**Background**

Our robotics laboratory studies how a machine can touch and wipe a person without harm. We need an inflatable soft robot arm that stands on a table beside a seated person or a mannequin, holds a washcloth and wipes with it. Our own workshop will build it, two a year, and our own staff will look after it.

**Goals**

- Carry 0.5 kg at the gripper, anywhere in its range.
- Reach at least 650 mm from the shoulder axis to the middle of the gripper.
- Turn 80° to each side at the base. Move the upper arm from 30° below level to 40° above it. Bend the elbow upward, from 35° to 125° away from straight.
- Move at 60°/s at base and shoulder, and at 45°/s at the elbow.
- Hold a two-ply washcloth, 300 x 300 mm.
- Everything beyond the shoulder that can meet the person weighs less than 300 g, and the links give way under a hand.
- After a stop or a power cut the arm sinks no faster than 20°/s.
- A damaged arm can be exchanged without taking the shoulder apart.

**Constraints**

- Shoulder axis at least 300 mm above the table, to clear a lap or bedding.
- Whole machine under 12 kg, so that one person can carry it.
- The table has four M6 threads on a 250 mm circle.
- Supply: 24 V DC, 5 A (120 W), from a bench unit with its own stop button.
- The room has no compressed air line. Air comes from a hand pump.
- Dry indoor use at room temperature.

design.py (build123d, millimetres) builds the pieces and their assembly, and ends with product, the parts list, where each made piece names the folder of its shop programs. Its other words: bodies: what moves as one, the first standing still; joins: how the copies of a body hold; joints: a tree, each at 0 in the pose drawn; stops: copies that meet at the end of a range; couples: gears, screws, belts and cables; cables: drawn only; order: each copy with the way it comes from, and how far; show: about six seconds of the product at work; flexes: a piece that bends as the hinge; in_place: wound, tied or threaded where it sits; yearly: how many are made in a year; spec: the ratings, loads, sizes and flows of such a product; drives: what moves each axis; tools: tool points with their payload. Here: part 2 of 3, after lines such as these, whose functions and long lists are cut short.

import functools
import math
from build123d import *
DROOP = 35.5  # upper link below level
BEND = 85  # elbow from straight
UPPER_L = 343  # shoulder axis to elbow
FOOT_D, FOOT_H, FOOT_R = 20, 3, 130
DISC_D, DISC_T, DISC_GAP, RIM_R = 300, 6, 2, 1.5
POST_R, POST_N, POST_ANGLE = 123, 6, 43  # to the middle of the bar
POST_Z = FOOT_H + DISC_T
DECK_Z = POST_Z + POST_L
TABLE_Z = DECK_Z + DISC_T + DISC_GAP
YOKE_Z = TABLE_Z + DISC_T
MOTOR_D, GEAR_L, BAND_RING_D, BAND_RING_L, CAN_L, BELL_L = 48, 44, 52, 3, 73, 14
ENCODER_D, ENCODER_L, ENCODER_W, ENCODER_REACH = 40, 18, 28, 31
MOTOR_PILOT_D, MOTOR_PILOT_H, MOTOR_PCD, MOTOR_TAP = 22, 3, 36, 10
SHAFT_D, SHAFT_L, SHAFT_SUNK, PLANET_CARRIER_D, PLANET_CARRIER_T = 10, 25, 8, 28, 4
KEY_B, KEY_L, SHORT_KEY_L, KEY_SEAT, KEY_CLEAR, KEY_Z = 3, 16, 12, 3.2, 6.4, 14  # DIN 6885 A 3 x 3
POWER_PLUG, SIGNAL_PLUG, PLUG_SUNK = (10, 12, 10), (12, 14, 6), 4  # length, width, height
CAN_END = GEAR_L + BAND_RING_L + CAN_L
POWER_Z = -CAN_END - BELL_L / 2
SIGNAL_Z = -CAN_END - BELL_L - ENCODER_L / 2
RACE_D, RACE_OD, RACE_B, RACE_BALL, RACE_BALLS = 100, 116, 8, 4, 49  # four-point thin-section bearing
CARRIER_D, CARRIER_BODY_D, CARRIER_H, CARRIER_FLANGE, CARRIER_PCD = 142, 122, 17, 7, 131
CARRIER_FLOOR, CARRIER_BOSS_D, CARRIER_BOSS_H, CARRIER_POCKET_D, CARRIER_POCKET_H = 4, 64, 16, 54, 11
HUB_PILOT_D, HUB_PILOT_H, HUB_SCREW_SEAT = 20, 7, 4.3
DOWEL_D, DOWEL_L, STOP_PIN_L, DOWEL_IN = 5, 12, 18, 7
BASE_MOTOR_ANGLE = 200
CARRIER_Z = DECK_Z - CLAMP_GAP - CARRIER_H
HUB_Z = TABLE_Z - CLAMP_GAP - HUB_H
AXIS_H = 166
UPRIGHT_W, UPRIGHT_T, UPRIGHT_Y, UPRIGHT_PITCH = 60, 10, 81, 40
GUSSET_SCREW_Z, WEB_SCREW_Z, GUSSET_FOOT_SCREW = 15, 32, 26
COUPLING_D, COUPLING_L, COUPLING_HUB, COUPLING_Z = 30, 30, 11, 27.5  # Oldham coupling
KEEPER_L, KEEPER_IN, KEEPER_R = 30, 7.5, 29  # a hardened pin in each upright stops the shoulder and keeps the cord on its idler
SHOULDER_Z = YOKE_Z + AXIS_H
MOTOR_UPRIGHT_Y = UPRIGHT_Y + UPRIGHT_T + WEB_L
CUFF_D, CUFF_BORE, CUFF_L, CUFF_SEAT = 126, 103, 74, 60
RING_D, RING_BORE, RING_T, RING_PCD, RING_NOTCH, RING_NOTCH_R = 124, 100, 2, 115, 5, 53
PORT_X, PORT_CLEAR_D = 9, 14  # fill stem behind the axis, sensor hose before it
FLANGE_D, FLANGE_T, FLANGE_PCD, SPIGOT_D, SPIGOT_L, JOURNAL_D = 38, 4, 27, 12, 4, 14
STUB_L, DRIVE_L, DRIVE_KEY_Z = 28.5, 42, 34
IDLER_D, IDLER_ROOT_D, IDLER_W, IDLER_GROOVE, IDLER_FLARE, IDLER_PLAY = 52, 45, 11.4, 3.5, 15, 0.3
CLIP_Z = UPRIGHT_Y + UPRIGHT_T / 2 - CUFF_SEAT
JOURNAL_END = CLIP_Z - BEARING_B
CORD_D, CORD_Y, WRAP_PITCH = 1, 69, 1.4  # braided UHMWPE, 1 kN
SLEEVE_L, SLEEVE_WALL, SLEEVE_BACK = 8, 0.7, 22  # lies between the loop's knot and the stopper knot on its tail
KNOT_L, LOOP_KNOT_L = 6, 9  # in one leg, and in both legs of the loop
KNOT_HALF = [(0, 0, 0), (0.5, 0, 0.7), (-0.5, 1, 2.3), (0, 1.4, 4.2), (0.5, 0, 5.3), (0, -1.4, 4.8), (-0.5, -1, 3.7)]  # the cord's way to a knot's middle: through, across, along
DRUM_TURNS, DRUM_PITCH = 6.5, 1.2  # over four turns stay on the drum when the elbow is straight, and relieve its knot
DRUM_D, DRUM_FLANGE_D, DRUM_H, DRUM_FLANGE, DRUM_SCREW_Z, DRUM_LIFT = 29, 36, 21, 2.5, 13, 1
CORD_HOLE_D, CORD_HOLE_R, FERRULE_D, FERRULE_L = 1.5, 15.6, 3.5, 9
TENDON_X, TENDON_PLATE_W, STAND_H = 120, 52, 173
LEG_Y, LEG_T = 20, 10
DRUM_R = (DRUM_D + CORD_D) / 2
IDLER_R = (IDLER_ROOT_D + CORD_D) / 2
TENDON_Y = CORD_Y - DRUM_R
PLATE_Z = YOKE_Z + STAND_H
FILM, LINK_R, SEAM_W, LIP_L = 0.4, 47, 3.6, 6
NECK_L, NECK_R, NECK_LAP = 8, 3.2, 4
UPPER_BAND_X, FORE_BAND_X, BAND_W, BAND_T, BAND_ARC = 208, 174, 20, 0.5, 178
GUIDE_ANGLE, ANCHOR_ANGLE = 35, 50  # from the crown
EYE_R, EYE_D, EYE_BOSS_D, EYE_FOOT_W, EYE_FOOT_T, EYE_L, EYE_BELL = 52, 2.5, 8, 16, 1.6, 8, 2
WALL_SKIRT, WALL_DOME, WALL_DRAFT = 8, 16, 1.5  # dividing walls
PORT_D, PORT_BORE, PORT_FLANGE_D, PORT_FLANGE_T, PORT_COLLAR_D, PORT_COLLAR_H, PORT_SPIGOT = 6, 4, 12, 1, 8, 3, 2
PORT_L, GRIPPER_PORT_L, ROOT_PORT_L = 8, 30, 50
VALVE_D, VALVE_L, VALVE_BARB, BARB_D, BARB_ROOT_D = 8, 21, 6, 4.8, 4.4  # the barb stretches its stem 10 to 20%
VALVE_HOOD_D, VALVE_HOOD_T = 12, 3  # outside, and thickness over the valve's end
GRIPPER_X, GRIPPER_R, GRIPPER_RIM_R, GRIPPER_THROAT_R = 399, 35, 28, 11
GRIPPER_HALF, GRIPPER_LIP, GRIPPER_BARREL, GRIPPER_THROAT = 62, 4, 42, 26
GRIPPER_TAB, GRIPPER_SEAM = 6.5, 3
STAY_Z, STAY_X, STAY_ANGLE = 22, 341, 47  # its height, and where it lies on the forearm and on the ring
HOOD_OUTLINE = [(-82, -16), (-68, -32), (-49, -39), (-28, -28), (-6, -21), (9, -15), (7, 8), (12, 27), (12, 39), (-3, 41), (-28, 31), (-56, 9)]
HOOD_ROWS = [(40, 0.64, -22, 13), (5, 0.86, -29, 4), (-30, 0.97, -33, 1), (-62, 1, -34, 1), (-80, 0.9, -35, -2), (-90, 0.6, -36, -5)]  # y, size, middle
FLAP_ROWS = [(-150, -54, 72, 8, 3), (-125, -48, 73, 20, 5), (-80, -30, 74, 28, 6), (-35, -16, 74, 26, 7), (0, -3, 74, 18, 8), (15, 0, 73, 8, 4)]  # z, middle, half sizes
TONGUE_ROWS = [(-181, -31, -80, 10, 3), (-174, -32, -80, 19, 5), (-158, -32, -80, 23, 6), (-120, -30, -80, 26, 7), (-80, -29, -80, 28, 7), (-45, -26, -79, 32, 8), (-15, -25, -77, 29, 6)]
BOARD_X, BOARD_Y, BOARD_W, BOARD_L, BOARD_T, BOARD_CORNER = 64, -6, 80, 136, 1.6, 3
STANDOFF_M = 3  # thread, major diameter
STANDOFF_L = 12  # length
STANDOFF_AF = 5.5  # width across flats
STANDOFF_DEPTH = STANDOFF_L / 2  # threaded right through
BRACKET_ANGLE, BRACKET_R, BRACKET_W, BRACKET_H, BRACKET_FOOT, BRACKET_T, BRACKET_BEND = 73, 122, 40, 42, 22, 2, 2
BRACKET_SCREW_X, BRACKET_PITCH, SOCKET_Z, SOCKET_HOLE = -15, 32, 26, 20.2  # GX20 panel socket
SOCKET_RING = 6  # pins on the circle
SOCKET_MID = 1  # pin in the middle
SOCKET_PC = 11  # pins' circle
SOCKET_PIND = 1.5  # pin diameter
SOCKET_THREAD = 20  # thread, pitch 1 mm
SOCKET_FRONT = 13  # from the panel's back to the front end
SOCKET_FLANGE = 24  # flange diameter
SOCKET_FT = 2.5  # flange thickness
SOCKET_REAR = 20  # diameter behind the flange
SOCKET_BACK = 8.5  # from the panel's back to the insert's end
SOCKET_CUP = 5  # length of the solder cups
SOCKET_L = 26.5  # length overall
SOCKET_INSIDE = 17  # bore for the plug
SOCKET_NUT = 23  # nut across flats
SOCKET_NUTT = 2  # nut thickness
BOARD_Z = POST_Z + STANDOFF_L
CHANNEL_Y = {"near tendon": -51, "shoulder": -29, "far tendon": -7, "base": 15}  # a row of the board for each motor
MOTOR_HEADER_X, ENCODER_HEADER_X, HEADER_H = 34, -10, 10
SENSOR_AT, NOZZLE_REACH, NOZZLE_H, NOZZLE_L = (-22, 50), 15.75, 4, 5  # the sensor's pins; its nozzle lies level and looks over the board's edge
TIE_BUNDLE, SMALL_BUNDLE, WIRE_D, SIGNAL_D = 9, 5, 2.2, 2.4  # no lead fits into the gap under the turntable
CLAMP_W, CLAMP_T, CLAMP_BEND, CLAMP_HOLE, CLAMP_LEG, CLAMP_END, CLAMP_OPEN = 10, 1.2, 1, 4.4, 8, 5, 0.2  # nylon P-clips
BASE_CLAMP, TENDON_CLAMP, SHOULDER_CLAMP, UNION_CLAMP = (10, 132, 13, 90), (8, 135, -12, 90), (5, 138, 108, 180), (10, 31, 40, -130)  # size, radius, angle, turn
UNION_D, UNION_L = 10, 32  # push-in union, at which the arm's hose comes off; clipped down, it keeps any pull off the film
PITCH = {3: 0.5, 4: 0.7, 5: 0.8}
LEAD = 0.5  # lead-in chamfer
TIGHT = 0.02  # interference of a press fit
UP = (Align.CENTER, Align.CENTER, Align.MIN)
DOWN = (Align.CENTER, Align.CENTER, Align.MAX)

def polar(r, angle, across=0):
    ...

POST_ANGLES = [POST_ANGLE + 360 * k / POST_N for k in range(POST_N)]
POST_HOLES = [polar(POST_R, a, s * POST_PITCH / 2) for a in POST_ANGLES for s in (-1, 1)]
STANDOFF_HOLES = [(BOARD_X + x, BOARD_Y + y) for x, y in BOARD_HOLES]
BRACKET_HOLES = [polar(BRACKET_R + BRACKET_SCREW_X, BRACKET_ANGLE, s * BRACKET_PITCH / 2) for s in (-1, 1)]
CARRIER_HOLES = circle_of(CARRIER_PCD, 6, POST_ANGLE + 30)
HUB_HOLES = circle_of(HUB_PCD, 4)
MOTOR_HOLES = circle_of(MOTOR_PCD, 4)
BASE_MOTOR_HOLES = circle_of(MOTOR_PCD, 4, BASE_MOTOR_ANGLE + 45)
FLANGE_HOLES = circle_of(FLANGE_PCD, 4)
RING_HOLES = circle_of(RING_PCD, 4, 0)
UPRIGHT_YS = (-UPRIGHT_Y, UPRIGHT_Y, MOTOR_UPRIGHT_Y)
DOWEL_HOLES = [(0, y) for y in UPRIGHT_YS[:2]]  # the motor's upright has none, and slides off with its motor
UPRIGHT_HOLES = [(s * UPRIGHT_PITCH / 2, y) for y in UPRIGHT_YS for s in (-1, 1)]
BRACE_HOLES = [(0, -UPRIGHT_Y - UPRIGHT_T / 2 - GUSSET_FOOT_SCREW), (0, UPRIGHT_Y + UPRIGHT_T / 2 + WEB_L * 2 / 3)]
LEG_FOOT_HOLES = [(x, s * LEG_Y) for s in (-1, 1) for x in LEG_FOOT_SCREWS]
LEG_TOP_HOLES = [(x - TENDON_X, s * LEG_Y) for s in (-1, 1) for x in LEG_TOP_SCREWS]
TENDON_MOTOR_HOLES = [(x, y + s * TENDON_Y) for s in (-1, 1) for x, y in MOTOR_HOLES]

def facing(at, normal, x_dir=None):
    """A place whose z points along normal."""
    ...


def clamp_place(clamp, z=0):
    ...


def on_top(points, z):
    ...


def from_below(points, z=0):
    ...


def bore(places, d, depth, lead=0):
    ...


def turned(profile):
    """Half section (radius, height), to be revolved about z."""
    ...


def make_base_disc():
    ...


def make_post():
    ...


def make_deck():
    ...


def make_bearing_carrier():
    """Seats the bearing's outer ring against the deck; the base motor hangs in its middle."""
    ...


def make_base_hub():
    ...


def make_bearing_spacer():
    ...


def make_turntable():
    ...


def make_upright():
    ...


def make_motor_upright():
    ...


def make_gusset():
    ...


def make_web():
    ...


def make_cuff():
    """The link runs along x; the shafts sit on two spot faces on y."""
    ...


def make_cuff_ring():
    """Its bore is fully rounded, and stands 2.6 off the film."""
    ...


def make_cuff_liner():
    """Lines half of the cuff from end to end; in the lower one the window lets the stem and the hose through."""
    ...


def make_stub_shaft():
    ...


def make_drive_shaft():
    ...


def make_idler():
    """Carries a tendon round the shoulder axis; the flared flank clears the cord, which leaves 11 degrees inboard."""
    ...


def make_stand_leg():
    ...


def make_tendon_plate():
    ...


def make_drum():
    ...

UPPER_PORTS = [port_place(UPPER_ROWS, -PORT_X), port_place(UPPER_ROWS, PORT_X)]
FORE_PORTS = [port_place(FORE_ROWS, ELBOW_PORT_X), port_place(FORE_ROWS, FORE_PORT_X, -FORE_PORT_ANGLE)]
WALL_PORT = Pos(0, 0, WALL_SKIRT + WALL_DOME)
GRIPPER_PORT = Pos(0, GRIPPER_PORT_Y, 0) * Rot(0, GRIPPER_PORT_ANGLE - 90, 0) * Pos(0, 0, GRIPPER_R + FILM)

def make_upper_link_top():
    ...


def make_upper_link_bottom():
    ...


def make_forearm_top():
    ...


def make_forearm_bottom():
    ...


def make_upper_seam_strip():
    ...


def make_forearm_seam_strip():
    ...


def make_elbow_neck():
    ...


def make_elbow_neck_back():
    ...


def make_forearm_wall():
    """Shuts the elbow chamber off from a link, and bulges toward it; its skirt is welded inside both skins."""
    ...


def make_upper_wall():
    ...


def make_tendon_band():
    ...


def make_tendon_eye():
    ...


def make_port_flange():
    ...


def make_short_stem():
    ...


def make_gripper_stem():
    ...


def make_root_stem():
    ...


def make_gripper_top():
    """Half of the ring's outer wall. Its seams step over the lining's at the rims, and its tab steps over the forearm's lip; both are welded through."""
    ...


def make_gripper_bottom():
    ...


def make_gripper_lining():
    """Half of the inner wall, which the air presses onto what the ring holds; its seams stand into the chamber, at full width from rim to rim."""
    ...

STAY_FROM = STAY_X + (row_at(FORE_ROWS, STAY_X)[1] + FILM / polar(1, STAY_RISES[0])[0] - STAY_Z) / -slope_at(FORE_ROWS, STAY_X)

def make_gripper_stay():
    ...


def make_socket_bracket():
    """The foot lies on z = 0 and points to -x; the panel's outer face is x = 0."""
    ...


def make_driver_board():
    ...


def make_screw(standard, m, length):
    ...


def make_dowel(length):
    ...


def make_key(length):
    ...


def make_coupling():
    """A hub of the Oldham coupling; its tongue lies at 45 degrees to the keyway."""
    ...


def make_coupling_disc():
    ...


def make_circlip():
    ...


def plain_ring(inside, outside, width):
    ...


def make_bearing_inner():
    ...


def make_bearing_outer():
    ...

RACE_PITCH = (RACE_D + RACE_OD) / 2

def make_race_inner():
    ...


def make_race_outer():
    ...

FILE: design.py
def make_race_balls():
    with BuildPart() as balls:
        with BuildSketch(Plane.XZ):
            with Locations((RACE_PITCH / 2, RACE_B / 2 + 0.2 * RACE_BALL)):
                Rectangle(0.35 * RACE_BALL, 0.8 * RACE_BALL)
        revolve(axis=Axis.Z)
        with Locations((0, 0, RACE_B / 2)):
            with PolarLocations(RACE_PITCH / 2, RACE_BALLS):
                Sphere(RACE_BALL / 2)
    return balls.part


# The motor's front face is z = 0 and its shaft points to +z; the power socket looks to -x, the encoder's to +x.
@functools.cache
def make_gearhead():
    with BuildPart() as head:
        Cylinder(MOTOR_D / 2, GEAR_L, align=DOWN)
        with Locations((0, 0, -GEAR_L)):
            Cylinder(BAND_RING_D / 2, BAND_RING_L, align=DOWN)
        chamfer(head.edges().filter_by(GeomType.CIRCLE).group_by(Axis.Z)[-1], 1)
        Cylinder(MOTOR_PILOT_D / 2 - 0.02, MOTOR_PILOT_H, align=UP)
        chamfer(head.edges().group_by(Axis.Z)[-1], LEAD)
        bore([Pos(0, 0, MOTOR_PILOT_H)], SHAFT_D + 0.1, MOTOR_PILOT_H + SHAFT_SUNK)
        bore([Pos(0, 0, 0.1 - SHAFT_SUNK)], PLANET_CARRIER_D + 0.4, PLANET_CARRIER_T + 0.2)
        bore(on_top(MOTOR_HOLES, 0), 4, MOTOR_TAP)
    return head.part


@functools.cache
def make_motor_can():
    with BuildPart() as can:
        with Locations((0, 0, CAN_L - CAN_END)):
            Cylinder(MOTOR_D / 2, CAN_L, align=DOWN)
        chamfer(can.edges().group_by(Axis.Z)[0], 0.6)
    return can.part


@functools.cache
def make_encoder():
    """End bell with the brushes and the power socket, and the encoder behind it."""
    with BuildPart() as end:
        with Locations((0, 0, -CAN_END)):
            Cylinder(MOTOR_D / 2, BELL_L, align=DOWN)
        fillet(end.edges().group_by(Axis.Z)[0], 2)
        with BuildSketch(Plane.XY.offset(-CAN_END - BELL_L)):
            Circle(ENCODER_D / 2)
            Rectangle(ENCODER_REACH, ENCODER_W, align=(Align.MIN, Align.CENTER))
        extrude(amount=-ENCODER_L)
        chamfer(end.edges().group_by(Axis.Z)[0], 1)
        with Locations((PLUG_SUNK - MOTOR_D / 2, 0, POWER_Z)):
            Box(*POWER_PLUG, align=(Align.MAX, Align.CENTER, Align.CENTER), mode=Mode.SUBTRACT)
        with Locations((ENCODER_REACH - PLUG_SUNK, 0, SIGNAL_Z)):
            Box(*SIGNAL_PLUG, align=(Align.MIN, Align.CENTER, Align.CENTER), mode=Mode.SUBTRACT)
    return end.part


@functools.cache
def make_motor_shaft():
    with BuildPart() as shaft:
        with Locations((0, 0, -SHAFT_SUNK)):
            Cylinder(SHAFT_D / 2, SHAFT_SUNK + SHAFT_L, align=UP)
            Cylinder(PLANET_CARRIER_D / 2, PLANET_CARRIER_T, align=DOWN)
        chamfer(shaft.edges().group_by(Axis.Z)[-1], LEAD)
        with BuildSketch(Plane.YZ.offset(KEY_SEAT)):
            with Locations((0, KEY_Z)):
                SlotOverall(KEY_L, KEY_B, rotation=90)
        extrude(amount=KEY_B, mode=Mode.SUBTRACT)
    return shaft.part


def make_plug(size):
    """Goes in along -x; the leads leave its back."""
    length, width, height = size
    with BuildPart() as plug:
        Box(length, width + 2 * TIGHT, height + 2 * TIGHT, align=(Align.MIN, Align.CENTER, Align.CENTER))
        chamfer(plug.edges().group_by(Axis.X)[0] + plug.edges().group_by(Axis.X)[-1], LEAD)
    return plug.part


def make_valve():
    """Check valve with a barb below and a screwed cap above."""
    r, barb = VALVE_D / 2, BARB_ROOT_D / 2
    with BuildPart() as valve:
        revolve(turned([(1.2, -VALVE_BARB), (barb - LEAD, -VALVE_BARB), (BARB_D / 2, -VALVE_BARB / 2), (barb, -VALVE_BARB / 2), (barb, 0), (r - 1.2, 0), (r - 1.2, 4), (r - 0.4, 6), (r - 0.4, 11), (r - 1, 11), (r - 1, 12), (r, 12),
                        (r, VALVE_L - 1), (r - 1, VALVE_L), (0, VALVE_L), (0, 8), (1.2, 8)]), Axis.Z)
    return valve.part


def make_valve_hood():
    """A soft cap over the whole valve, pulled off for filling."""
    with BuildPart() as hood:
        Cylinder(VALVE_HOOD_D / 2, VALVE_L + VALVE_HOOD_T, align=UP)
        fillet(hood.edges().group_by(Axis.Z)[-1], VALVE_HOOD_T)
        bore([Pos(0, 0, VALVE_L)], VALVE_D - 2 * TIGHT, VALVE_L)
    return hood.part


def make_ferrule():
    return plain_ring(CORD_D + 0.1, FERRULE_D, FERRULE_L)


def make_loop_sleeve():
    """Holds both legs of a cord's loop side by side."""
    bore_d = CORD_D + 0.1
    with BuildPart() as sleeve:
        with BuildSketch():
            SlotCenterToCenter(CORD_D, bore_d + 2 * SLEEVE_WALL)
            SlotCenterToCenter(CORD_D, bore_d, mode=Mode.SUBTRACT)
        extrude(amount=SLEEVE_L)
    return sleeve.part


def make_hose_union():
    """A release collar at each end."""
    r, bore_r = UNION_D / 2, PORT_BORE / 2 + TIGHT
    end = [(bore_r, 0), (r - LEAD, 0), (r - LEAD, 1.2), (r - 2, 1.2), (r - 2, 2.5), (r, 2.5)]
    with BuildPart() as union:
        revolve(turned([*end, *[(u, UNION_L - z) for u, z in reversed(end)]]), Axis.Z)
    return union.part


def make_foot():
    with BuildPart() as foot:
        Cone(0.42 * FOOT_D, FOOT_D / 2, FOOT_H, align=DOWN)
    return foot.part


def make_standoff():
    up = (Align.CENTER, Align.CENTER, Align.MIN)
    with BuildPart() as standoff:
        Cylinder(0.59 * STANDOFF_AF, STANDOFF_L, align=up)
        chamfer(standoff.edges().filter_by(GeomType.CIRCLE), 0.08 * STANDOFF_AF)  # turned ends, which cut the hexagon's corners
        with BuildSketch():
            RegularPolygon(STANDOFF_AF / 2, 6, major_radius=False, rotation=30)
        extrude(amount=STANDOFF_L, mode=Mode.INTERSECT)
        with Locations((0, 0, 0), (0, 0, STANDOFF_L - STANDOFF_DEPTH)):
            Cylinder(STANDOFF_M / 2, STANDOFF_DEPTH, align=up, mode=Mode.SUBTRACT)  # threads, at their major diameter
    return standoff.part


def make_socket_shell():
    with BuildPart() as shell:
        with BuildSketch(Plane.XY.offset(-SOCKET_BACK)):
            Circle(SOCKET_REAR / 2)
        extrude(amount=SOCKET_BACK)
        with BuildSketch(Plane.XY.offset(-SOCKET_FT)):
            Circle(SOCKET_FLANGE / 2)
        extrude(amount=SOCKET_FT)
        with BuildSketch():
            Circle(SOCKET_THREAD / 2)
        extrude(amount=SOCKET_FRONT)
        chamfer(shell.faces().sort_by(Axis.Z)[-1].edges(), 0.4)
        Cylinder(SOCKET_INSIDE / 2, 3 * SOCKET_L, mode=Mode.SUBTRACT)
        with Locations((0, SOCKET_INSIDE / 2, 0)):  # the slot for the plug's key
            Box(2.2, 1.2, SOCKET_FRONT + 1, align=(Align.CENTER, Align.CENTER, Align.MIN), mode=Mode.SUBTRACT)
    return shell.part


def make_socket_insert():
    with BuildPart() as insert:
        with Locations((0, 0, -SOCKET_BACK)):
            Cylinder(SOCKET_INSIDE / 2 + TIGHT, SOCKET_BACK + 1, align=(Align.CENTER, Align.CENTER, Align.MIN))
        with PolarLocations(SOCKET_PC / 2, SOCKET_RING, start_angle=90 + 180 / SOCKET_RING):
            Cylinder(SOCKET_PIND / 2 - TIGHT, 3 * SOCKET_L, mode=Mode.SUBTRACT)
        if SOCKET_MID:
            Cylinder(SOCKET_PIND / 2 - TIGHT, 3 * SOCKET_L, mode=Mode.SUBTRACT)
    return insert.part


def make_socket_pins():
    with BuildPart() as pins:
        with BuildSketch(Plane.XY.offset(-SOCKET_BACK - SOCKET_CUP)) as ends:
            with PolarLocations(SOCKET_PC / 2, SOCKET_RING, start_angle=90 + 180 / SOCKET_RING):
                Circle(SOCKET_PIND / 2)
            if SOCKET_MID:
                Circle(SOCKET_PIND / 2)
        extrude(amount=SOCKET_L - 2)
        chamfer(pins.faces().group_by(Axis.Z)[-1].edges(), 0.2 * SOCKET_PIND)
        with BuildSketch(Plane.XY.offset(-SOCKET_BACK - SOCKET_CUP)):  # hollow ends for the solder
            with PolarLocations(SOCKET_PC / 2, SOCKET_RING, start_angle=90 + 180 / SOCKET_RING):
                Circle(0.32 * SOCKET_PIND)
            if SOCKET_MID:
                Circle(0.32 * SOCKET_PIND)
        extrude(amount=SOCKET_CUP - 0.5, mode=Mode.SUBTRACT)
    return pins.part


def make_socket_nut():
    with BuildPart() as nut:
        with BuildSketch(Plane.XY.offset(2)):
            RegularPolygon(SOCKET_NUT / 2, 6, major_radius=False)
            Circle(SOCKET_THREAD / 2 + 0.04, mode=Mode.SUBTRACT)
        extrude(amount=SOCKET_NUTT)
    return nut.part


def make_cable_tie(bundle):
    with BuildPart() as tie:
        add(plain_ring(bundle, bundle + 2, 2.5))
        with Locations((bundle / 2 + 2.2, 0, 1.25)):
            Box(3.6, 5, 4.7)
    return tie.part


def make_cable_clamp(size):
    """The bundle runs along y; the screw is at +x."""
    r, b = size / 2 + CLAMP_T / 2, CLAMP_BEND + CLAMP_T / 2  # to the middle of the band
    loop_z, leg_z, screw_x = r + CLAMP_T / 2, 1.5 * CLAMP_T + CLAMP_OPEN, size / 2 + CLAMP_LEG
    fall = math.degrees(math.asin((loop_z - leg_z - b) / (r + b)))
    bend_x, end = polar(r + b, fall)[0], screw_x + CLAMP_END
    with BuildPart() as band:
        with BuildLine(Plane.XZ) as path:
            Line((end, CLAMP_T / 2), (0, CLAMP_T / 2))
            CenterArc((0, loop_z), r, -90, -270 - fall)
            CenterArc((bend_x, leg_z + b), b, 180 - fall, 90 + fall)
            Line((bend_x, leg_z), (end, leg_z))
        with BuildSketch(Plane(origin=(end, 0, CLAMP_T / 2), x_dir=(0, 1, 0), z_dir=(-1, 0, 0))):
            Rectangle(CLAMP_W, CLAMP_T)
        sweep(path=path.line)
        with Locations((screw_x, 0)):
            Cylinder(CLAMP_HOLE / 2, CLAMP_W, mode=Mode.SUBTRACT)
        fillet(band.edges().filter_by(Axis.Z).group_by(Axis.X)[-1], 0.4 * CLAMP_W)
    return band.part


def hanging(rows):
    with BuildPart() as fold:
        for z, x, y, wide, thick in rows:
            with BuildSketch(Plane.XY.offset(z)):
                with Locations((x, y)):
                    Ellipse(wide, thick)
        loft()
    return fold.part


@functools.cache
def make_cloth_back():
    """The washcloth's smooth ply, bunched through the ring and thrown back over it."""
    middle = HOOD_ROWS[3][2:]
    with BuildPart() as cloth:
        for y, size, x, z in HOOD_ROWS:
            with BuildSketch(Plane.XZ.offset(-y)):
                with BuildLine():
                    Spline(*[(x + size * (u - middle[0]), z + size * (v - middle[1])) for u, v in HOOD_OUTLINE], periodic=True)
                make_face()
        loft()
        Cylinder(GRIPPER_R + FILM + 0.1, 2 * GRIPPER_HALF + 1, rotation=(90, 0, 0), mode=Mode.SUBTRACT)
        Box(2 * (GRIPPER_R + GRIPPER_SEAM) + 1, 2 * GRIPPER_HALF + 1, 2, rotation=(0, BEND - DROOP, 0), mode=Mode.SUBTRACT)
        Cylinder(GRIPPER_THROAT_R, 2 * GRIPPER_HALF + 24, rotation=(90, 0, 0))
        add(hanging(FLAP_ROWS))
    return cloth.part


def make_cloth_pile():
    """Its terry ply, which hangs out on the near side."""
    with BuildPart() as pile:
        add(hanging(TONGUE_ROWS))
        add(make_cloth_back(), mode=Mode.SUBTRACT)
    return pile.part


# ======== Places ========
# A link's x runs outward, its y to the near side, its z to the inside of the elbow's bend.
SHOULDER = Pos(0, 0, SHOULDER_Z) * Rot(0, 0, 180) * Rot(0, DROOP, 0)
ELBOW = SHOULDER * Pos(UPPER_L, 0, 0) * Rot(0, -BEND, 0)
NECK = SHOULDER * Pos(UPPER_L, 0, 0) * Rot(0, -BEND / 2, 0) * Pos(0, 0, NECK_R / math.cos(math.radians(BEND / 2))) * Rot(180, 0, 0)
GRIPPER = ELBOW * Pos(GRIPPER_X, 0, 0)
OVER = Rot(180, 0, 0)  # from a link's upper half to its lower one
SIDES = (-1, 1)  # near, far
SHAFTS = [SHOULDER * facing((0, -s * CUFF_SEAT, 0), (0, -s, 0), (0, 0, 1)) for s in SIDES]
UPRIGHTS = [facing((0, y, SHOULDER_Z), (0, math.copysign(1, y), 0), (-math.copysign(1, y), 0, 0)) for y in UPRIGHT_YS]
COUPLING_HUBS = [SHAFTS[1] * Pos(0, 0, COUPLING_Z), SHAFTS[1] * Pos(0, 0, COUPLING_Z + COUPLING_L) * OVER]
BRACES = [facing((0, s * (UPRIGHT_Y + UPRIGHT_T / 2), YOKE_Z), (s, 0, 0), (0, s, 0)) for s in SIDES]
RINGS = [SHOULDER * facing((s * CUFF_L / 2, 0, 0), (s, 0, 0), (0, 1, 0)) for s in SIDES]
BASE_MOTOR = Pos(0, 0, CARRIER_Z + CARRIER_POCKET_H) * Rot(0, 0, BASE_MOTOR_ANGLE)
SHOULDER_MOTOR = facing((0, MOTOR_UPRIGHT_Y + UPRIGHT_T / 2, SHOULDER_Z), (0, -1, 0), (0, 0, -1))
TENDON_MOTORS = [Pos(TENDON_X, s * TENDON_Y, PLATE_Z) for s in SIDES]
MOTORS = [BASE_MOTOR, SHOULDER_MOTOR, *TENDON_MOTORS]
OUTPUTS = [Pos(0, 0, CARRIER_Z + CARRIER_POCKET_H), SHAFTS[1] * Pos(0, 0, MOTOR_UPRIGHT_Y + UPRIGHT_T / 2 - CUFF_SEAT) * OVER, *TENDON_MOTORS]
DRUMS = [motor * Pos(0, 0, DISC_T + DRUM_LIFT) for motor in TENDON_MOTORS]
POWER_PLUGS = [motor * Pos(PLUG_SUNK - MOTOR_D / 2, 0, POWER_Z) * Rot(0, 0, 180) for motor in MOTORS]
SIGNAL_PLUGS = [motor * Pos(ENCODER_REACH - PLUG_SUNK, 0, SIGNAL_Z) for motor in MOTORS]
UPPER_WALL = SHOULDER * facing((UPPER_BAND_X - WALL_SKIRT / 2, 0, 0), (1, 0, 0))
FORE_WALL = ELBOW * facing((FORE_BAND_X + WALL_SKIRT / 2, 0, 0), (-1, 0, 0))
BANDS = [SHOULDER * Pos(UPPER_BAND_X, 0, 0), ELBOW * Pos(FORE_BAND_X, 0, 0)]
GUIDES, ANCHORS = ([band * Rot(s * angle, 0, 0) * facing((0, 0, EYE_R), (1, 0, 0), (0, 1, 0)) for s in SIDES] for band, angle in zip(BANDS, (GUIDE_ANGLE, ANCHOR_ANGLE)))
SPANS = [((guide * Pos(0, 0, EYE_L / 2 + 1)).position, (anchor * Pos(0, 0, -EYE_L / 2 - 1)).position) for guide, anchor in zip(GUIDES, ANCHORS)]  # the cords across the elbow
SLEEVES = [facing(end, end - start, (end - start).cross(Vector(0, 1, 0))) * Pos(CORD_D / 2, 0, -SLEEVE_BACK) for start, end in SPANS]
ROOT_STEM, HOSE_PORT = (SHOULDER * OVER * port for port in UPPER_PORTS)
ELBOW_PORT, FORE_PORT = (ELBOW * OVER * port for port in FORE_PORTS)
GRIPPER_STEM = GRIPPER * OVER * GRIPPER_PORT
PORTS = [HOSE_PORT, UPPER_WALL * WALL_PORT, ELBOW_PORT, FORE_PORT, ROOT_STEM, GRIPPER_STEM]
VALVES = [ROOT_STEM * Pos(0, 0, ROOT_PORT_L), ELBOW_PORT * Pos(0, 0, PORT_L), FORE_PORT * Pos(0, 0, PORT_L), GRIPPER_STEM * Pos(0, 0, GRIPPER_PORT_L)]
BRACKET = Rot(0, 0, BRACKET_ANGLE) * Pos(BRACKET_R, 0, POST_Z)
SOCKET = BRACKET * facing((-BRACKET_T, 0, SOCKET_Z), (1, 0, 0), (0, 1, 0))
TIE_SPOTS, SHOULDER_TIE_SPOT = [(172, -49, 192), (176, -42, 126)], (-20, 225, 275)
TIES = [Pos(*spot) * Rot(0, 0, turn) for spot, turn in zip(TIE_SPOTS, (0, -120))]
SHOULDER_TIE = facing(SHOULDER_TIE_SPOT, (-1, -2, -2))
CLAMPS = {BASE_CLAMP: clamp_place(BASE_CLAMP, POST_Z), **{clamp: clamp_place(clamp, YOKE_Z) for clamp in (TENDON_CLAMP, SHOULDER_CLAMP, UNION_CLAMP)}}
UNION = CLAMPS[UNION_CLAMP] * facing((0, -UNION_L / 2, CLAMP_T + UNION_D / 2), (0, 1, 0))


def key_place(z):
    return facing((KEY_SEAT, 0, z), (1, 0, 0), (0, 0, 1))


def set_screw_place(z, length):
    return facing((KEY_SEAT + KEY_B + length, 0, z), (1, 0, 0))


if __name__ == "__main__":
    post, upright, leg, drum, idler = make_post(), make_upright(), make_stand_leg(), make_drum(), make_idler()
    ring, liner, band, eye, lining = make_cuff_ring(), make_cuff_liner(), make_tendon_band(), make_tendon_eye(), make_gripper_lining()
    short_stem, flange = make_short_stem(), make_port_flange()
    bearing_outer, bearing_inner, circlip, key, dowel = make_bearing_outer(), make_bearing_inner(), make_circlip(), make_key(KEY_L), make_dowel(DOWEL_L)
    power_plug, signal_plug, valve, ferrule, foot, standoff, tie = make_plug(POWER_PLUG), make_plug(SIGNAL_PLUG), make_valve(), make_ferrule(), make_foot(), make_standoff(), make_cable_tie(TIE_BUNDLE)
    keeper, hub, stay, sleeve = make_dowel(KEEPER_L), make_coupling(), make_gripper_stay(), make_loop_sleeve()
    sunk = functools.partial(make_screw, "ISO10642")
    cap = functools.partial(make_screw, "ISO4762")
    assembly = Compound(children=[
        Pos(0, 0, FOOT_H) * make_base_disc(),  # Base disc-1
        *[Pos(*polar(FOOT_R, a + 30), FOOT_H) * foot for a in POST_ANGLES],  # Foot
        *[Rot(0, 0, a) * Pos(POST_R, 0, POST_Z) * post for a in POST_ANGLES],  # Post
        Pos(0, 0, DECK_Z) * make_deck(),  # Deck-1
        *[place * sunk(4, 16) for place in on_top(POST_HOLES, DECK_Z + DISC_T) + from_below(POST_HOLES, FOOT_H)],  # Post screw
        Pos(0, 0, CARRIER_Z) * make_bearing_carrier(),  # Bearing carrier-1
        *[place * cap(4, 12) for place in from_below(CARRIER_HOLES, CARRIER_Z + CARRIER_H - CARRIER_FLANGE)],  # Carrier screw
        Pos(0, 0, DECK_Z - RACE_B) * make_race_outer(),  # Base bearing outer-1
        Pos(0, 0, DECK_Z - RACE_B) * make_race_balls(),  # Base bearing balls-1
        Pos(0, 0, DECK_Z - RACE_B) * make_race_inner(),  # Base bearing inner-1
        Pos(0, 0, HUB_Z) * make_base_hub(),  # Base hub-1
        Pos(0, 0, DECK_Z) * make_bearing_spacer(),  # Bearing spacer-1
        *[place * cap(4, 20) for place in from_below(HUB_HOLES, HUB_Z + HUB_SCREW_SEAT)],  # Hub screw
        BASE_MOTOR * make_gearhead(),  # Base gearhead-1
        BASE_MOTOR * make_motor_can(),  # Base motor-1
        BASE_MOTOR * make_encoder(),  # Base encoder-1
        OUTPUTS[0] * make_motor_shaft(),  # Base motor shaft-1
        *[place * sunk(4, 12) for place in on_top(BASE_MOTOR_HOLES, CARRIER_Z + CARRIER_BOSS_H)],  # Base motor screw
        *[place * key_place(KEY_Z) * key for place in OUTPUTS],  # Motor key
        *[place * power_plug for place in POWER_PLUGS],  # Motor plug
        *[place * signal_plug for place in SIGNAL_PLUGS],  # Encoder plug
        Pos(0, 0, TABLE_Z) * make_turntable(),  # Turntable-1
        Pos(*DOWEL_HOLES[0], YOKE_Z + DOWEL_IN - STOP_PIN_L) * make_dowel(STOP_PIN_L),  # Stop pin-1
        Pos(*DOWEL_HOLES[1], YOKE_Z + DOWEL_IN - DOWEL_L) * dowel,  # Dowel-1
        *[place * upright for place in UPRIGHTS[:2]],  # Upright
        *[place * Pos(0, -KEEPER_R, KEEPER_IN - UPRIGHT_T / 2 - KEEPER_L) * keeper for place in UPRIGHTS[:2]],  # Shoulder stop pin
        UPRIGHTS[2] * make_motor_upright(),  # Motor upright-1
        *[place * sunk(5, 20) for place in from_below(UPRIGHT_HOLES, TABLE_Z)],  # Upright screw
        BRACES[0] * make_gusset(),  # Gusset-1
        BRACES[1] * make_web(),  # Web-1

        *[place * from_below([(0, GUSSET_SCREW_Z - AXIS_H)], -UPRIGHT_T / 2)[0] * sunk(4, 20) for place in UPRIGHTS[:2]],  # Brace screw
        UPRIGHTS[2] * Pos(0, WEB_SCREW_Z - AXIS_H, UPRIGHT_T / 2) * sunk(4, 20),  # Brace screw-3
        *[place * sunk(4, 16) for place in from_below(BRACE_HOLES + LEG_FOOT_HOLES, TABLE_Z)],  # Turntable screw
        *[place * Pos(0, 0, JOURNAL_END) * bearing_outer for place in SHAFTS],  # Shoulder bearing outer
        *[place * Pos(0, 0, JOURNAL_END) * bearing_inner for place in SHAFTS],  # Shoulder bearing inner
        *[place * Pos(0, 0, CLIP_Z) * circlip for place in SHAFTS],  # Circlip
        SHOULDER_MOTOR * make_gearhead(),  # Shoulder gearhead-1
        SHOULDER_MOTOR * make_motor_can(),  # Shoulder motor-1
        SHOULDER_MOTOR * make_encoder(),  # Shoulder encoder-1
        OUTPUTS[1] * make_motor_shaft(),  # Shoulder motor shaft-1
        *[UPRIGHTS[2] * place * sunk(4, 16) for place in from_below(MOTOR_HOLES, -UPRIGHT_T / 2)],  # Shoulder motor screw
        *[place * hub for place in COUPLING_HUBS],  # Coupling
        COUPLING_HUBS[0] * Pos(0, 0, COUPLING_L / 2) * make_coupling_disc(),  # Coupling disc-1
        SHAFTS[1] * key_place(DRIVE_KEY_Z) * make_key(SHORT_KEY_L),  # Shaft key-1
        *[place * set_screw_place(COUPLING_HUB / 2, 6) * make_screw("ISO4026", 4, 6) for place in COUPLING_HUBS],  # Coupling set screw
        SHOULDER * make_cuff(),  # Cuff-1
        *[place * ring for place in RINGS],  # Cuff ring
        *[place * hole * make_screw("ISO7380", 3, 8) for place in RINGS for hole in on_top(RING_HOLES, RING_T)],  # Ring screw
        *[SHOULDER * Rot(a, 0, 0) * liner for a in (0, 180)],  # Cuff liner
        SHAFTS[0] * make_stub_shaft(),  # Stub shaft-1
        SHAFTS[1] * make_drive_shaft(),  # Drive shaft-1
        *[place * hole * sunk(4, 12) for place in SHAFTS for hole in on_top(FLANGE_HOLES, FLANGE_T)],  # Flange screw
        *[place * Pos(0, 0, FLANGE_T + IDLER_PLAY) * idler for place in SHAFTS],  # Idler
        *[Pos(0, s * LEG_Y, YOKE_Z) * Rot(90, 0, 0) * leg for s in SIDES],  # Stand leg
        Pos(TENDON_X, 0, PLATE_Z) * make_tendon_plate(),  # Tendon plate-1
        *[Pos(TENDON_X, 0, PLATE_Z) * place * sunk(4, 16) for place in on_top(LEG_TOP_HOLES, DISC_T)],  # Plate screw
        *[place * make_gearhead() for place in TENDON_MOTORS],  # Tendon gearhead
        *[place * make_motor_can() for place in TENDON_MOTORS],  # Tendon motor
        *[place * make_encoder() for place in TENDON_MOTORS],  # Tendon encoder
        *[place * make_motor_shaft() for place in TENDON_MOTORS],  # Tendon motor shaft
        *[Pos(TENDON_X, 0, PLATE_Z) * place * sunk(4, 12) for place in on_top(TENDON_MOTOR_HOLES, DISC_T)],  # Tendon motor screw
        *[place * drum for place in DRUMS],  # Drum
        *[place * set_screw_place(DRUM_SCREW_Z, 4) * make_screw("ISO4026", 4, 4) for place in DRUMS],  # Drum set screw
        *[place * Pos(-CORD_HOLE_R, 0, DRUM_H) * ferrule for place in DRUMS],  # Ferrule
        SHOULDER * make_upper_link_top(),  # Upper link top-1
        SHOULDER * OVER * make_upper_link_bottom(),  # Upper link bottom-1
        UPPER_WALL * make_upper_wall(),  # Upper wall-1
        NECK * make_elbow_neck(),  # Elbow neck-1
        NECK * make_elbow_neck_back(),  # Elbow neck back-1
        ELBOW * make_forearm_top(),  # Forearm top-1
        ELBOW * OVER * make_forearm_bottom(),  # Forearm bottom-1
        *[SHOULDER * Rot(a, 0, 0) * make_upper_seam_strip() for a in (0, 180)],  # Upper seam strip
        *[ELBOW * Rot(a, 0, 0) * make_forearm_seam_strip() for a in (0, 180)],  # Forearm seam strip
        FORE_WALL * make_forearm_wall(),  # Forearm wall-1
        *[place * band for place in BANDS],  # Tendon band
        *[place * eye for place in GUIDES],  # Tendon guide
        *[place * eye for place in ANCHORS],  # Tendon anchor
        *[place * sleeve for place in SLEEVES],  # Loop sleeve
        GRIPPER * make_gripper_top(),  # Gripper top-1
        GRIPPER * OVER * make_gripper_bottom(),  # Gripper bottom-1
        *[GRIPPER * Rot(a, 0, 0) * lining for a in (0, 180)],  # Gripper lining
        *[ELBOW * Rot(a, 0, 0) * Pos(STAY_FROM, 0, STAY_Z) * stay for a in (0, 180)],  # Gripper stay
        ROOT_STEM * make_root_stem(),  # Root stem-1
        GRIPPER_STEM * make_gripper_stem(),  # Gripper stem-1
        *[place * short_stem for place in PORTS[:4]],  # Short stem
        *[place * flange for place in PORTS],  # Port flange
        *[place * valve for place in VALVES],  # Fill valve
        *[place * make_valve_hood() for place in VALVES[1:]],  # Valve hood
        Pos(GRIPPER.position) * make_cloth_back(),  # Washcloth back-1
        Pos(GRIPPER.position) * make_cloth_pile(),  # Washcloth pile-1
        Pos(BOARD_X, BOARD_Y, BOARD_Z) * make_driver_board(),  # Driver board-1
        *[place * standoff for place in on_top(STANDOFF_HOLES, POST_Z)],  # Standoff
        *[place * sunk(3, 10) for place in from_below(STANDOFF_HOLES, FOOT_H)],  # Standoff screw
        *[place * cap(3, 6) for place in on_top(STANDOFF_HOLES, BOARD_Z + BOARD_T)],  # Board screw
        BRACKET * make_socket_bracket(),  # Socket bracket-1
        *[place * cap(3, 8) for place in on_top(BRACKET_HOLES, POST_Z + BRACKET_T)],  # Bracket screw
        SOCKET * make_socket_shell(),  # Socket shell-1
        SOCKET * make_socket_insert(),  # Socket insert-1
        SOCKET * make_socket_pins(),  # Socket pins-1
        SOCKET * make_socket_nut(),  # Socket nut-1
        *[place * tie for place in TIES],  # Cable tie
        SHOULDER_TIE * make_cable_tie(SMALL_BUNDLE),  # Shoulder tie-1
        *[CLAMPS[clamp] * make_cable_clamp(clamp[0]) for clamp in (BASE_CLAMP, UNION_CLAMP)],  # Cable clamp
        CLAMPS[TENDON_CLAMP] * make_cable_clamp(TENDON_CLAMP[0]),  # Tendon lead clamp-1
        CLAMPS[SHOULDER_CLAMP] * make_cable_clamp(SHOULDER_CLAMP[0]),  # Shoulder lead clamp-1
        *[place * Pos(size / 2 + CLAMP_LEG, 0, 2 * CLAMP_T + CLAMP_OPEN) * make_screw("ISO7380", 4, 8) for (size, *_), place in CLAMPS.items()],  # Clamp screw
        UNION * make_hose_union(),  # Hose union-1
    ])


# ======== Product ========
def some(name, first, last=None):
    """Copies 1 to first, or first to last."""
    return [f"{name}-{k}" for k in (range(first, last + 1) if last else range(1, first + 1))]


def ones(*names, k=1):
    return [f"{name}-{k}" for name in names]


def spot(place, x=0, y=0, z=0):
    return [round(v, 2) for v in (place * Pos(x, y, z)).position]


def way(place, x=0, y=0, z=0):
    return [round(v, 5) for v in (place * Pos(x, y, z)).position - place.position]


def made(name, material, finish, **more):
    return {name: {"folder": name.lower().replace(" ", "_"), "material": material, "finish": finish, **more}}


def bought(name, what, material, finish, grams, **more):
    return {name: {"bought": what, "material": material, "finish": finish, "grams": grams, **more}}


def gear_motor(axis, what, finish):
    taps = [{"male": False, "d": 4, "pitch": PITCH[4], "from": [x, y, 0], "to": [x, y, -MOTOR_TAP]} for x, y in MOTOR_HOLES]
    return {**bought(f"{axis} gearhead", what, "steel", finish, 340, threads=taps), **bought(f"{axis} motor", what, "steel", finish, 440),
            **bought(f"{axis} encoder", what, "zinc and plastic", "#77796a plastic", 70), **bought(f"{axis} motor shaft", what, "steel C45", "steel", 20)}


def motor_parts(axis, k=1):
    return ones(f"{axis} gearhead", f"{axis} motor", f"{axis} encoder", f"{axis} motor shaft", k=k)


def put(copies, direction=None, travel=30):
    copies = [copies] if isinstance(copies, str) else copies
    return {"put": copies, "from": direction, "travel": travel} if direction else {"put": copies}


def fit_port(k):
    return [put(copy, way(PORTS[k], z=1), 10) for copy in (f"Port flange-{k + 1}", STEMS[k])]


def cable(d, finish, *stops):
    """Each stop: body, point and, if the cable doesn't just run on toward its neighbours, direction."""
    through = []
    for k, (body, point, *direction) in enumerate(stops):
        before, here, after = (Vector(*stops[min(max(i, 0), len(stops) - 1)][1]) for i in (k - 1, k, k + 1))
        heading = Vector(*direction[0]) if direction else sum((v.normalized() for v in (here - before, after - here) if v.length), Vector())
        through.append([body, [round(v, 2) for v in point], [round(v, 3) for v in heading.normalized()]])
    return {"d": d, "finish": finish, "through": through}


def knot(body, place, leg=0):
    """The stops of a figure-eight knot along z. A loop's knot has both legs, -1 and 1, side by side."""
    legs, size = (2, LOOP_KNOT_L / KNOT_L) if leg else (1, 1)
    path = KNOT_HALF + [(x, -y, KNOT_L - z) for x, y, z in reversed(KNOT_HALF)]
    first, *turns, last = [spot(place, legs * x + leg * CORD_D / 2, size * y, size * z) for x, y, z in path]
    return [(body, first, way(place, z=1)), *on(body, *turns), (body, last, way(place, z=1))]


def tendon(k):
    """From a stopper knot on the ferrule down the drum, once round the idler from its outboard side to its inboard one, and through guide, sleeve, loop knot and anchor;
    back over the anchor, through the loop knot and the sleeve again, and into a stopper knot behind it."""
    s, drum_body, cord_z = SIDES[k], ("near drum", "far drum")[k], SHOULDER_Z + IDLER_R
    y, (after, entry) = s * CORD_Y, SPANS[k]
    wraps = [("turret", (TENDON_X + u, s * (TENDON_Y + v), cord_z + DRUM_PITCH * a / 360), (-v, s * u, 0)) for a in range(round(360 * DRUM_TURNS) + 45, -1, -45) for u, v in [polar(DRUM_R, 90 - a)]]
    leave = 90 + DROOP - 5
    round_idler = [("turret", (u, y + s * WRAP_PITCH * (0.5 - a / 360), SHOULDER_Z + v), (-v, 0, u)) for a in (0, 90, 180, 270, 360) for u, v in [polar(IDLER_R, 90 + a)]]
    off = Vector(polar(IDLER_R, leave)[0], y - s * 0.6 * WRAP_PITCH, SHOULDER_Z + polar(IDLER_R, leave)[1])
    before, span = Vector(spot(GUIDES[k], z=-EYE_L / 2)), (entry - after).normalized()
    drum_knot = knot(drum_body, DRUMS[k] * Pos(-CORD_HOLE_R, 0, DRUM_H + FERRULE_L + KNOT_L) * OVER)
    loop_out = knot("forearm", SLEEVES[k] * Pos(0, 0, SLEEVE_L), -1)
    loop_back = knot("forearm", SLEEVES[k] * Pos(0, 0, SLEEVE_L + LOOP_KNOT_L) * OVER, 1)
    tail_knot = knot("forearm", SLEEVES[k] * facing((CORD_D, 0, -CORD_D), (1, 0, -1), (1, 0, 1)))
    return cable(CORD_D, "#d9c48f plastic", *drum_knot, (drum_body, spot(DRUMS[k], -CORD_HOLE_R, 0, DRUM_H - DRUM_FLANGE - 1), (0, 0, -1)),
                 *wraps, *round_idler, ("upper link", off, before - off), ("upper link", before, before - off), ("upper link", after, span), ("forearm", spot(SLEEVES[k], -CORD_D / 2), span),
                 *loop_out, ("forearm", entry, span), ("forearm", spot(ANCHORS[k], z=EYE_L / 2), way(ANCHORS[k], z=1)),
                 *[("forearm", spot(ANCHORS[k], y=EYE_BOSS_D / 2 + CORD_D, z=z), way(ANCHORS[k], z=-1)) for z in (EYE_L / 2, -EYE_L / 2)],
                 *loop_back, ("forearm", spot(SLEEVES[k], CORD_D / 2), -span), *tail_knot)


def on(body, *points, by=(0, 0, 0)):
    return [(body, Vector(*p) + Vector(*by)) for p in points]


def on_board(x, y, z=0):
    return BOARD_X + x, BOARD_Y + y, BOARD_Z + BOARD_T + z


def header(x, y):
    """The last two stops of a lead that comes down to the board."""
    return ("base", on_board(x, y, HEADER_H + 8), BELOW), ("base", on_board(x, y), BELOW)


def in_bundle(slot, count=6, r=3):
    """Where a lead lies in a round bundle; the hose has no slot, and lies in the middle."""
    u, v = (0, 0) if slot is None else polar(r, 360 * slot / count)
    return u, v, -u


def in_clamp(body, clamp, slot, count, heading=1):
    u, v, _ = in_bundle(slot, count, (clamp[0] - SIGNAL_D) / 2)
    return [(body, spot(CLAMPS[clamp], u, s * heading * (CLAMP_W / 2 + 1), CLAMP_T + clamp[0] / 2 + v), way(CLAMPS[clamp], y=heading)) for s in (-1, 1)]


def into_cage(slot):
    """Through the clip between two posts, and up over the board: nine leads round the hose."""
    u, v, _ = in_bundle(slot, 9, 3.5)
    return [*in_clamp("base", BASE_CLAMP, slot, 9), ("base", spot(CLAMPS[BASE_CLAMP], u, 18 - v, 24), ABOVE), ("base", spot(CLAMPS[BASE_CLAMP], u, 22 - v, 52 + v))]


def tied_loop(n):
    """Clipped to the turntable, over its rim and through both ties; a loop on the table behind the cage pays out as the turret turns."""
    by = in_bundle(n)
    ties = [("turret", (x + by[0], y + by[1], z + dz), BELOW) for x, y, z in TIE_SPOTS for dz in (6, -4)]
    return [*in_clamp("turret", TENDON_CLAMP, n, 6, -1), *on("turret", (158, -38, 207), by=by), *ties[:2], *on("turret", (183, -48, 160), by=by), *ties[2:],
            *on("base", (171, -20, 82), (163, 12, 50), (162, 60, 30), (142, 108, 10), (160, 132, 7), (184, 108, 7), (186, 62, 10), (160, 37, 15), by=by), *into_cage(n)]


def wide_loop(n):
    """The shoulder's leads are clipped to the turntable, hang down behind and lie in a loop on the table, which pays out as the turret turns."""
    by = in_bundle(n, 3, 1.3)
    tie = [("turret", spot(SHOULDER_TIE, *by[:2], z), way(SHOULDER_TIE, z=1)) for z in (-4, 6)]
    return [*tie, *on("turret", (-55, 160, 222), (-66, 132, 203), by=by), *in_clamp("turret", SHOULDER_CLAMP, n, 3), *on("turret", (5, 144, 196), (45, 156, 180), by=by),
            *on("base", (125, 120, 135), (165, 66, 95), (175, 30, 55), (172, 0, 12), (184, -34, 6), (210, -54, 6), (238, -50, 14), (257, -30, 31), (228, -8, 45), (186, 18, 36), (160, 34, 20), by=by), *into_cage(6 + n)]


def motor_leads(k, body, channel, power_way, signal_way, loop, first=0):
    """Red and black to the motor's bridge, and the four-core encoder lead."""
    y = CHANNEL_Y[channel]
    power = [cable(WIRE_D, finish, (body, spot(POWER_PLUGS[k], POWER_PLUG[0], 2 * s), way(POWER_PLUGS[k], 1)), *on(body, *power_way, by=way(POWER_PLUGS[k], y=2 * s)), *loop(first + n),
                   *header(MOTOR_HEADER_X, y + 2 * s)) for n, (s, finish) in enumerate(((-1, "red plastic"), (1, "black plastic")))]
    return power + [cable(SIGNAL_D, "#b8962a plastic", (body, spot(SIGNAL_PLUGS[k], SIGNAL_PLUG[0]), way(SIGNAL_PLUGS[k], 1)), *on(body, *signal_way), *loop(first + 2), *header(ENCODER_HEADER_X, y))]


def supply_lead(d, finish, pin, x, y):
    """From a solder cup of the socket to the board."""
    u, v = polar(SOCKET_PC / 2, 120 + 60 * pin)
    return cable(d, finish, ("base", spot(SOCKET, u, v, -SOCKET_BACK - SOCKET_CUP), way(SOCKET, z=-1)), ("base", spot(SOCKET, 2 * u, 14 + v, -34)), *header(x, y))


def sensor_hose():
    """Cemented into the wall's stem and the one under the cuff; with slack for the shoulder to the union, with the tendon motors' leads to the board, and straight onto the sensor's nozzle."""
    x, tip = SENSOR_AT[0], SENSOR_AT[1] + NOZZLE_REACH
    return cable(PORT_BORE, "clear", ("upper link", spot(PORTS[1], z=PORT_L / 2), BEHIND), ("upper link", spot(SHOULDER, PORT_X + 35), BEHIND),
                 *[("upper link", spot(HOSE_PORT, z=z), way(HOSE_PORT, z=1)) for z in (-10, 22)], *on("turret", (32, 14, 262), (4, 34, 246), (-16, 44, 224), (-14, 30, 202)),
                 *[("turret", spot(UNION, z=z), way(UNION, z=1)) for z in (-4, UNION_L + 6)], *on("turret", (64, 8, 195), (98, -2, 194), (116, -16, 197)), *tied_loop(None),
                 *on("base", (88, 50, 70), (58, 76, 58), (45, 84, 41)), *[("base", on_board(x, y, NOZZLE_H), NEAR) for y in (tip + 8, tip - NOZZLE_L)])


ABOVE, BELOW, NEAR, FAR = [0, 0, 1], [0, 0, -1], [0, -1, 0], [0, 1, 0]
AHEAD, BEHIND = way(SHOULDER, 1), way(SHOULDER, -1)
SPAN = Axis(GUIDES[0].position, ANCHORS[0].position - GUIDES[0].position)
TENDON_LEVER = abs((ELBOW.position - SPAN.position).cross(SPAN.direction).Y)  # 129 in this pose, 77 at the least bend and 85 at the most
RATIO = round(TENDON_LEVER / DRUM_R, 1)
ALU, SOFT = "aluminium 6061-T6", dict(flexible=True)
FILM_LOOK = "#e4e0d6 plastic"
BIG_MOTOR = "planetary gear motor 48 mm, 24 V, 100:1, 30 rpm, 5 N m at 1.5 A, encoder 500 counts"
SMALL_MOTOR = "planetary gear motor 48 mm, 24 V, 33:1, 90 rpm, 1.6 N m at 1.5 A, encoder 500 counts"
RACE = "thin section bearing 100 x 116 x 8, four-point, 9.4 kN"
OLDHAM = "Oldham coupling 30 x 30, bores 10 H7 with keyways, steel hubs, 15 N m, 0.5 mm offset"
TIE = "cable tie 2.5 x 100, nylon, 80 N"
CLOTH = "two-ply microfibre washcloth 300 x 300"
SOCKET_NAME = "GX aviation connector, 20 mm panel socket, 7 pins, 250 V, 5 A"
STEMS = [*some("Short stem", 4), "Root stem-1", "Gripper stem-1"]
PORT_FILMS = ones("Upper link bottom", "Upper wall", "Forearm bottom", "Forearm bottom", "Upper link bottom", "Gripper bottom")
SCREWS = {"Post screw": "ISO10642 M4x16", "Carrier screw": "ISO4762 M4x12", "Hub screw": "ISO4762 M4x20", "Base motor screw": "ISO10642 M4x12", "Upright screw": "ISO10642 M5x20",
          "Brace screw": "ISO10642 M4x20", "Turntable screw": "ISO10642 M4x16", "Shoulder motor screw": "ISO10642 M4x16", "Coupling set screw": "ISO4026 M4x6", "Ring screw": "ISO7380 M3x8",
          "Flange screw": "ISO10642 M4x12", "Plate screw": "ISO10642 M4x16", "Tendon motor screw": "ISO10642 M4x12", "Drum set screw": "ISO4026 M4x4", "Standoff screw": "ISO10642 M3x10",
          "Board screw": "ISO4762 M3x6", "Bracket screw": "ISO4762 M3x8", "Clamp screw": "ISO7380 M4x8", "Stop pin": "ISO2338 5x18", "Dowel": "ISO2338 5x12"}

product = {
    "name": "Inflatable soft robot arm",
    "yearly": 2,
    "pieces": {
        **{k: v for name in ("Base disc", "Post", "Deck", "Bearing carrier", "Base hub", "Bearing spacer", "Turntable", "Upright", "Motor upright", "Gusset", "Web", "Stand leg", "Tendon plate", "Drum")
           for k, v in made(name, ALU, "aluminium").items()},
        **made("Stub shaft", "stainless steel 303", "stainless steel"),
        **made("Drive shaft", "stainless steel 303", "stainless steel"),
        **made("Cuff", "PVC", "white plastic"),
        **made("Idler", "acetal (POM)", "white plastic"),
        **made("Cuff ring", "acetal (POM)", "black plastic"),
        **made("Cuff liner", "foam", "black foam"),
        **{k: v for name in ("Upper link top", "Upper link bottom", "Forearm top", "Forearm bottom", "Upper seam strip", "Forearm seam strip", "Gripper top", "Gripper bottom")
           for k, v in made(name, "fabric", FILM_LOOK, **SOFT).items()},  # translucent PVC-coated polyester mesh
        **{k: v for name in ("Upper wall", "Elbow neck", "Elbow neck back", "Forearm wall", "Gripper lining") for k, v in made(name, "PVC", FILM_LOOK, **SOFT).items()},
        **made("Tendon band", "fabric", "white plastic", **SOFT),  # both are PVC-coated polyester tape
        **made("Gripper stay", "fabric", FILM_LOOK, **SOFT),
        **made("Tendon guide", "PVC", "yellow plastic", folder="tendon_eye"),
        **made("Tendon anchor", "PVC", "white plastic", folder="tendon_eye"),
        **{k: v for name in ("Short stem", "Gripper stem", "Root stem") for k, v in made(name, "TPU", FILM_LOOK).items()},
        **made("Port flange", "PVC", FILM_LOOK, **SOFT),  # a thin skirt that follows the film's curve
        **made("Socket bracket", "aluminium 5052-H32", "aluminium"),
        **made("Driver board", "FR4", "green"),
        **gear_motor("Base", BIG_MOTOR, "zinc steel"),
        **gear_motor("Shoulder", BIG_MOTOR + ", black", "blackened steel"),
        **gear_motor("Tendon", SMALL_MOTOR, "zinc steel"),
        **bought("Base bearing outer", RACE, "bearing steel", "ground steel", 52.7),
        **bought("Base bearing inner", RACE, "bearing steel", "ground steel", 48.9),
        **bought("Base bearing balls", RACE, "steel balls in a brass cage", "brass", 14.7),
        "Shoulder bearing outer": {"bought": "BEARING 6000", "finish": "blackened steel"},
        "Shoulder bearing inner": {"bought": "BEARING 6000", "finish": "blackened steel"},
        **bought("Circlip", "shaft circlip DIN 471 10 x 1, groove 9.6 x 1.1", "spring steel", "blackened spring steel", 0.43),
        **bought("Shoulder stop pin", "hardened dowel pin 5 m6 x 30, steel, ISO 8734", "hardened steel, 60 HRC", "ground steel", 4.62),
        **bought("Motor key", "parallel key DIN6885 A 3 x 3 x 16, steel C45", "steel C45", "bright steel", 1.08),
        **bought("Shaft key", "parallel key DIN6885 A 3 x 3 x 12, steel C45", "steel C45", "bright steel", 0.8),
        **bought("Coupling", OLDHAM, "steel C45", "blackened steel", 56,
                 threads=[{"male": False, "d": 4, "pitch": PITCH[4], "from": [COUPLING_D / 2, 0, COUPLING_HUB / 2], "to": [KEY_CLEAR, 0, COUPLING_HUB / 2]}]),
        **bought("Coupling disc", OLDHAM, "phosphor bronze", "blackened steel", 30),
        **bought("Motor plug", "keyed plug, 2 poles, 3.96 pitch, 10 A", "PA6", "red plastic", 1.5),
        **bought("Encoder plug", "keyed plug, 4 poles, 2.5 pitch", "PA6", "white plastic", 1),
        **bought("Fill valve", "fill valve with check core and cap, barb for 4 mm bore", "brass", "brass", 4),
        **bought("Valve hood", "soft silicone end cap, 8 mm bore, 21 deep, 2 mm wall", "silicone", "white plastic", 1.8, **SOFT),
        **bought("Ferrule", "crimp stop for 1 mm cord", "copper", "copper", 0.6),
        **bought("Loop sleeve", "oval crimp sleeve for 1 mm cord", "copper", "copper", 0.4),
        **bought("Hose union", "push-in pneumatic union, 4 mm tube, straight, 10 bar", "PBT", "grey plastic", 3),
        **bought("Standoff", "hexagon standoff M3 x 12, female-female, 5.5 across flats, brass", "brass", "brass", 2.11,
                 threads=[{"male": False, "d": 3, "pitch": PITCH[3], "from": [0, 0, z], "to": [0, 0, STANDOFF_L / 2]} for z in (0, STANDOFF_L)]),
        **bought("Socket shell", SOCKET_NAME, "zinc alloy, nickel plated", "nickel", 14.9, threads=[{"male": True, "d": SOCKET_THREAD, "pitch": 1, "from": [0, 0, 0], "to": [0, 0, SOCKET_FRONT]}]),
        **bought("Socket insert", SOCKET_NAME, "phenolic", "black plastic", 2.4),
        **bought("Socket pins", SOCKET_NAME, "brass, silver plated", "brass", 1.94),
        **bought("Socket nut", SOCKET_NAME, "brass, nickel plated", "nickel", 2.4,
                 threads=[{"male": False, "d": SOCKET_THREAD, "pitch": 1, "from": [0, 0, BRACKET_T], "to": [0, 0, BRACKET_T + SOCKET_NUTT]}]),
        **bought("Cable tie", TIE, "pa66", "natural white nylon", 0.3, **SOFT),
        **bought("Shoulder tie", TIE, "pa66", "natural white nylon", 0.3, **SOFT),
        **{k: v for name, (size, *_), grams in zip(("Cable clamp", "Tendon lead clamp", "Shoulder lead clamp"), CLAMPS, (0.85, 0.75, 0.6))
           for k, v in bought(name, f"nylon P-clip {size} mm, 10 wide, M4, black", "pa6", "black plastic", grams, **SOFT).items()},
        **bought("Washcloth back", CLOTH, "fabric", "#f0e4dc fabric", 18, prop=True),
        **bought("Washcloth pile", CLOTH, "fabric", "#4fae7e fabric", 12, prop=True),
        "Foot": {"bought": "FOOT 20x3"},
        **{name: {"bought": size, "finish": "stainless steel"} for name, size in SCREWS.items()},
    },
    "bodies": {
        "base": ["Base disc-1"],
        "turret": [*ones("Turntable", "Base hub", "Bearing spacer", "Base bearing inner", "Base motor shaft", "Motor key", "Stop pin", "Motor upright", "Gusset", "Web", "Shoulder gearhead", "Shoulder motor",
                         "Shoulder encoder", "Tendon plate", "Dowel", "Tendon lead clamp", "Shoulder lead clamp", "Shoulder tie", "Hose union"), "Cable clamp-2", *some("Clamp screw", 2, 4),
                   *some("Hub screw", 4), *some("Shoulder stop pin", 2), *some("Upright", 2), *some("Upright screw", 6), *some("Brace screw", 3), *some("Turntable screw", 6),
                   *some("Shoulder bearing outer", 2), *some("Shoulder motor screw", 4), *some("Stand leg", 2), *some("Plate screw", 4), *some("Tendon gearhead", 2), *some("Tendon motor", 2),
                   *some("Tendon encoder", 2), *some("Tendon motor screw", 8), *some("Motor plug", 2, 4), *some("Encoder plug", 2, 4), *some("Cable tie", 2)],
        "upper link": [*ones("Cuff", "Stub shaft", "Drive shaft", "Coupling disc", "Shaft key", "Shoulder motor shaft", "Upper link top", "Upper link bottom", "Upper wall", "Elbow neck", "Elbow neck back",
                             "Tendon band", "Root stem", "Fill valve"), "Motor key-2", *some("Upper seam strip", 2), *some("Coupling", 2), *some("Coupling set screw", 2), *some("Cuff ring", 2), *some("Ring screw", 8), *some("Cuff liner", 2), *some("Flange screw", 8),
                       *some("Shoulder bearing inner", 2), *some("Circlip", 2), *some("Tendon guide", 2), *some("Short stem", 2), *some("Port flange", 2), "Port flange-5"],
        "forearm": [*ones("Forearm top", "Forearm bottom", "Forearm wall", "Gripper top", "Gripper bottom", "Gripper stem", "Washcloth back", "Washcloth pile"), "Tendon band-2", *some("Tendon anchor", 2),
                    *some("Loop sleeve", 2), *some("Gripper stay", 2), *some("Gripper lining", 2), *some("Short stem", 3, 4), *some("Port flange", 3, 4), "Port flange-6", *some("Fill valve", 2, 4), *some("Valve hood", 3), *some("Forearm seam strip", 2)],
        **{f"{side} drum": [*ones("Drum", "Tendon motor shaft", "Drum set screw", "Ferrule", k=k), f"Motor key-{k + 2}"] for k, side in ((1, "near"), (2, "far"))},
        "near idler": ["Idler-1"],
        "far idler": ["Idler-2"],
    },
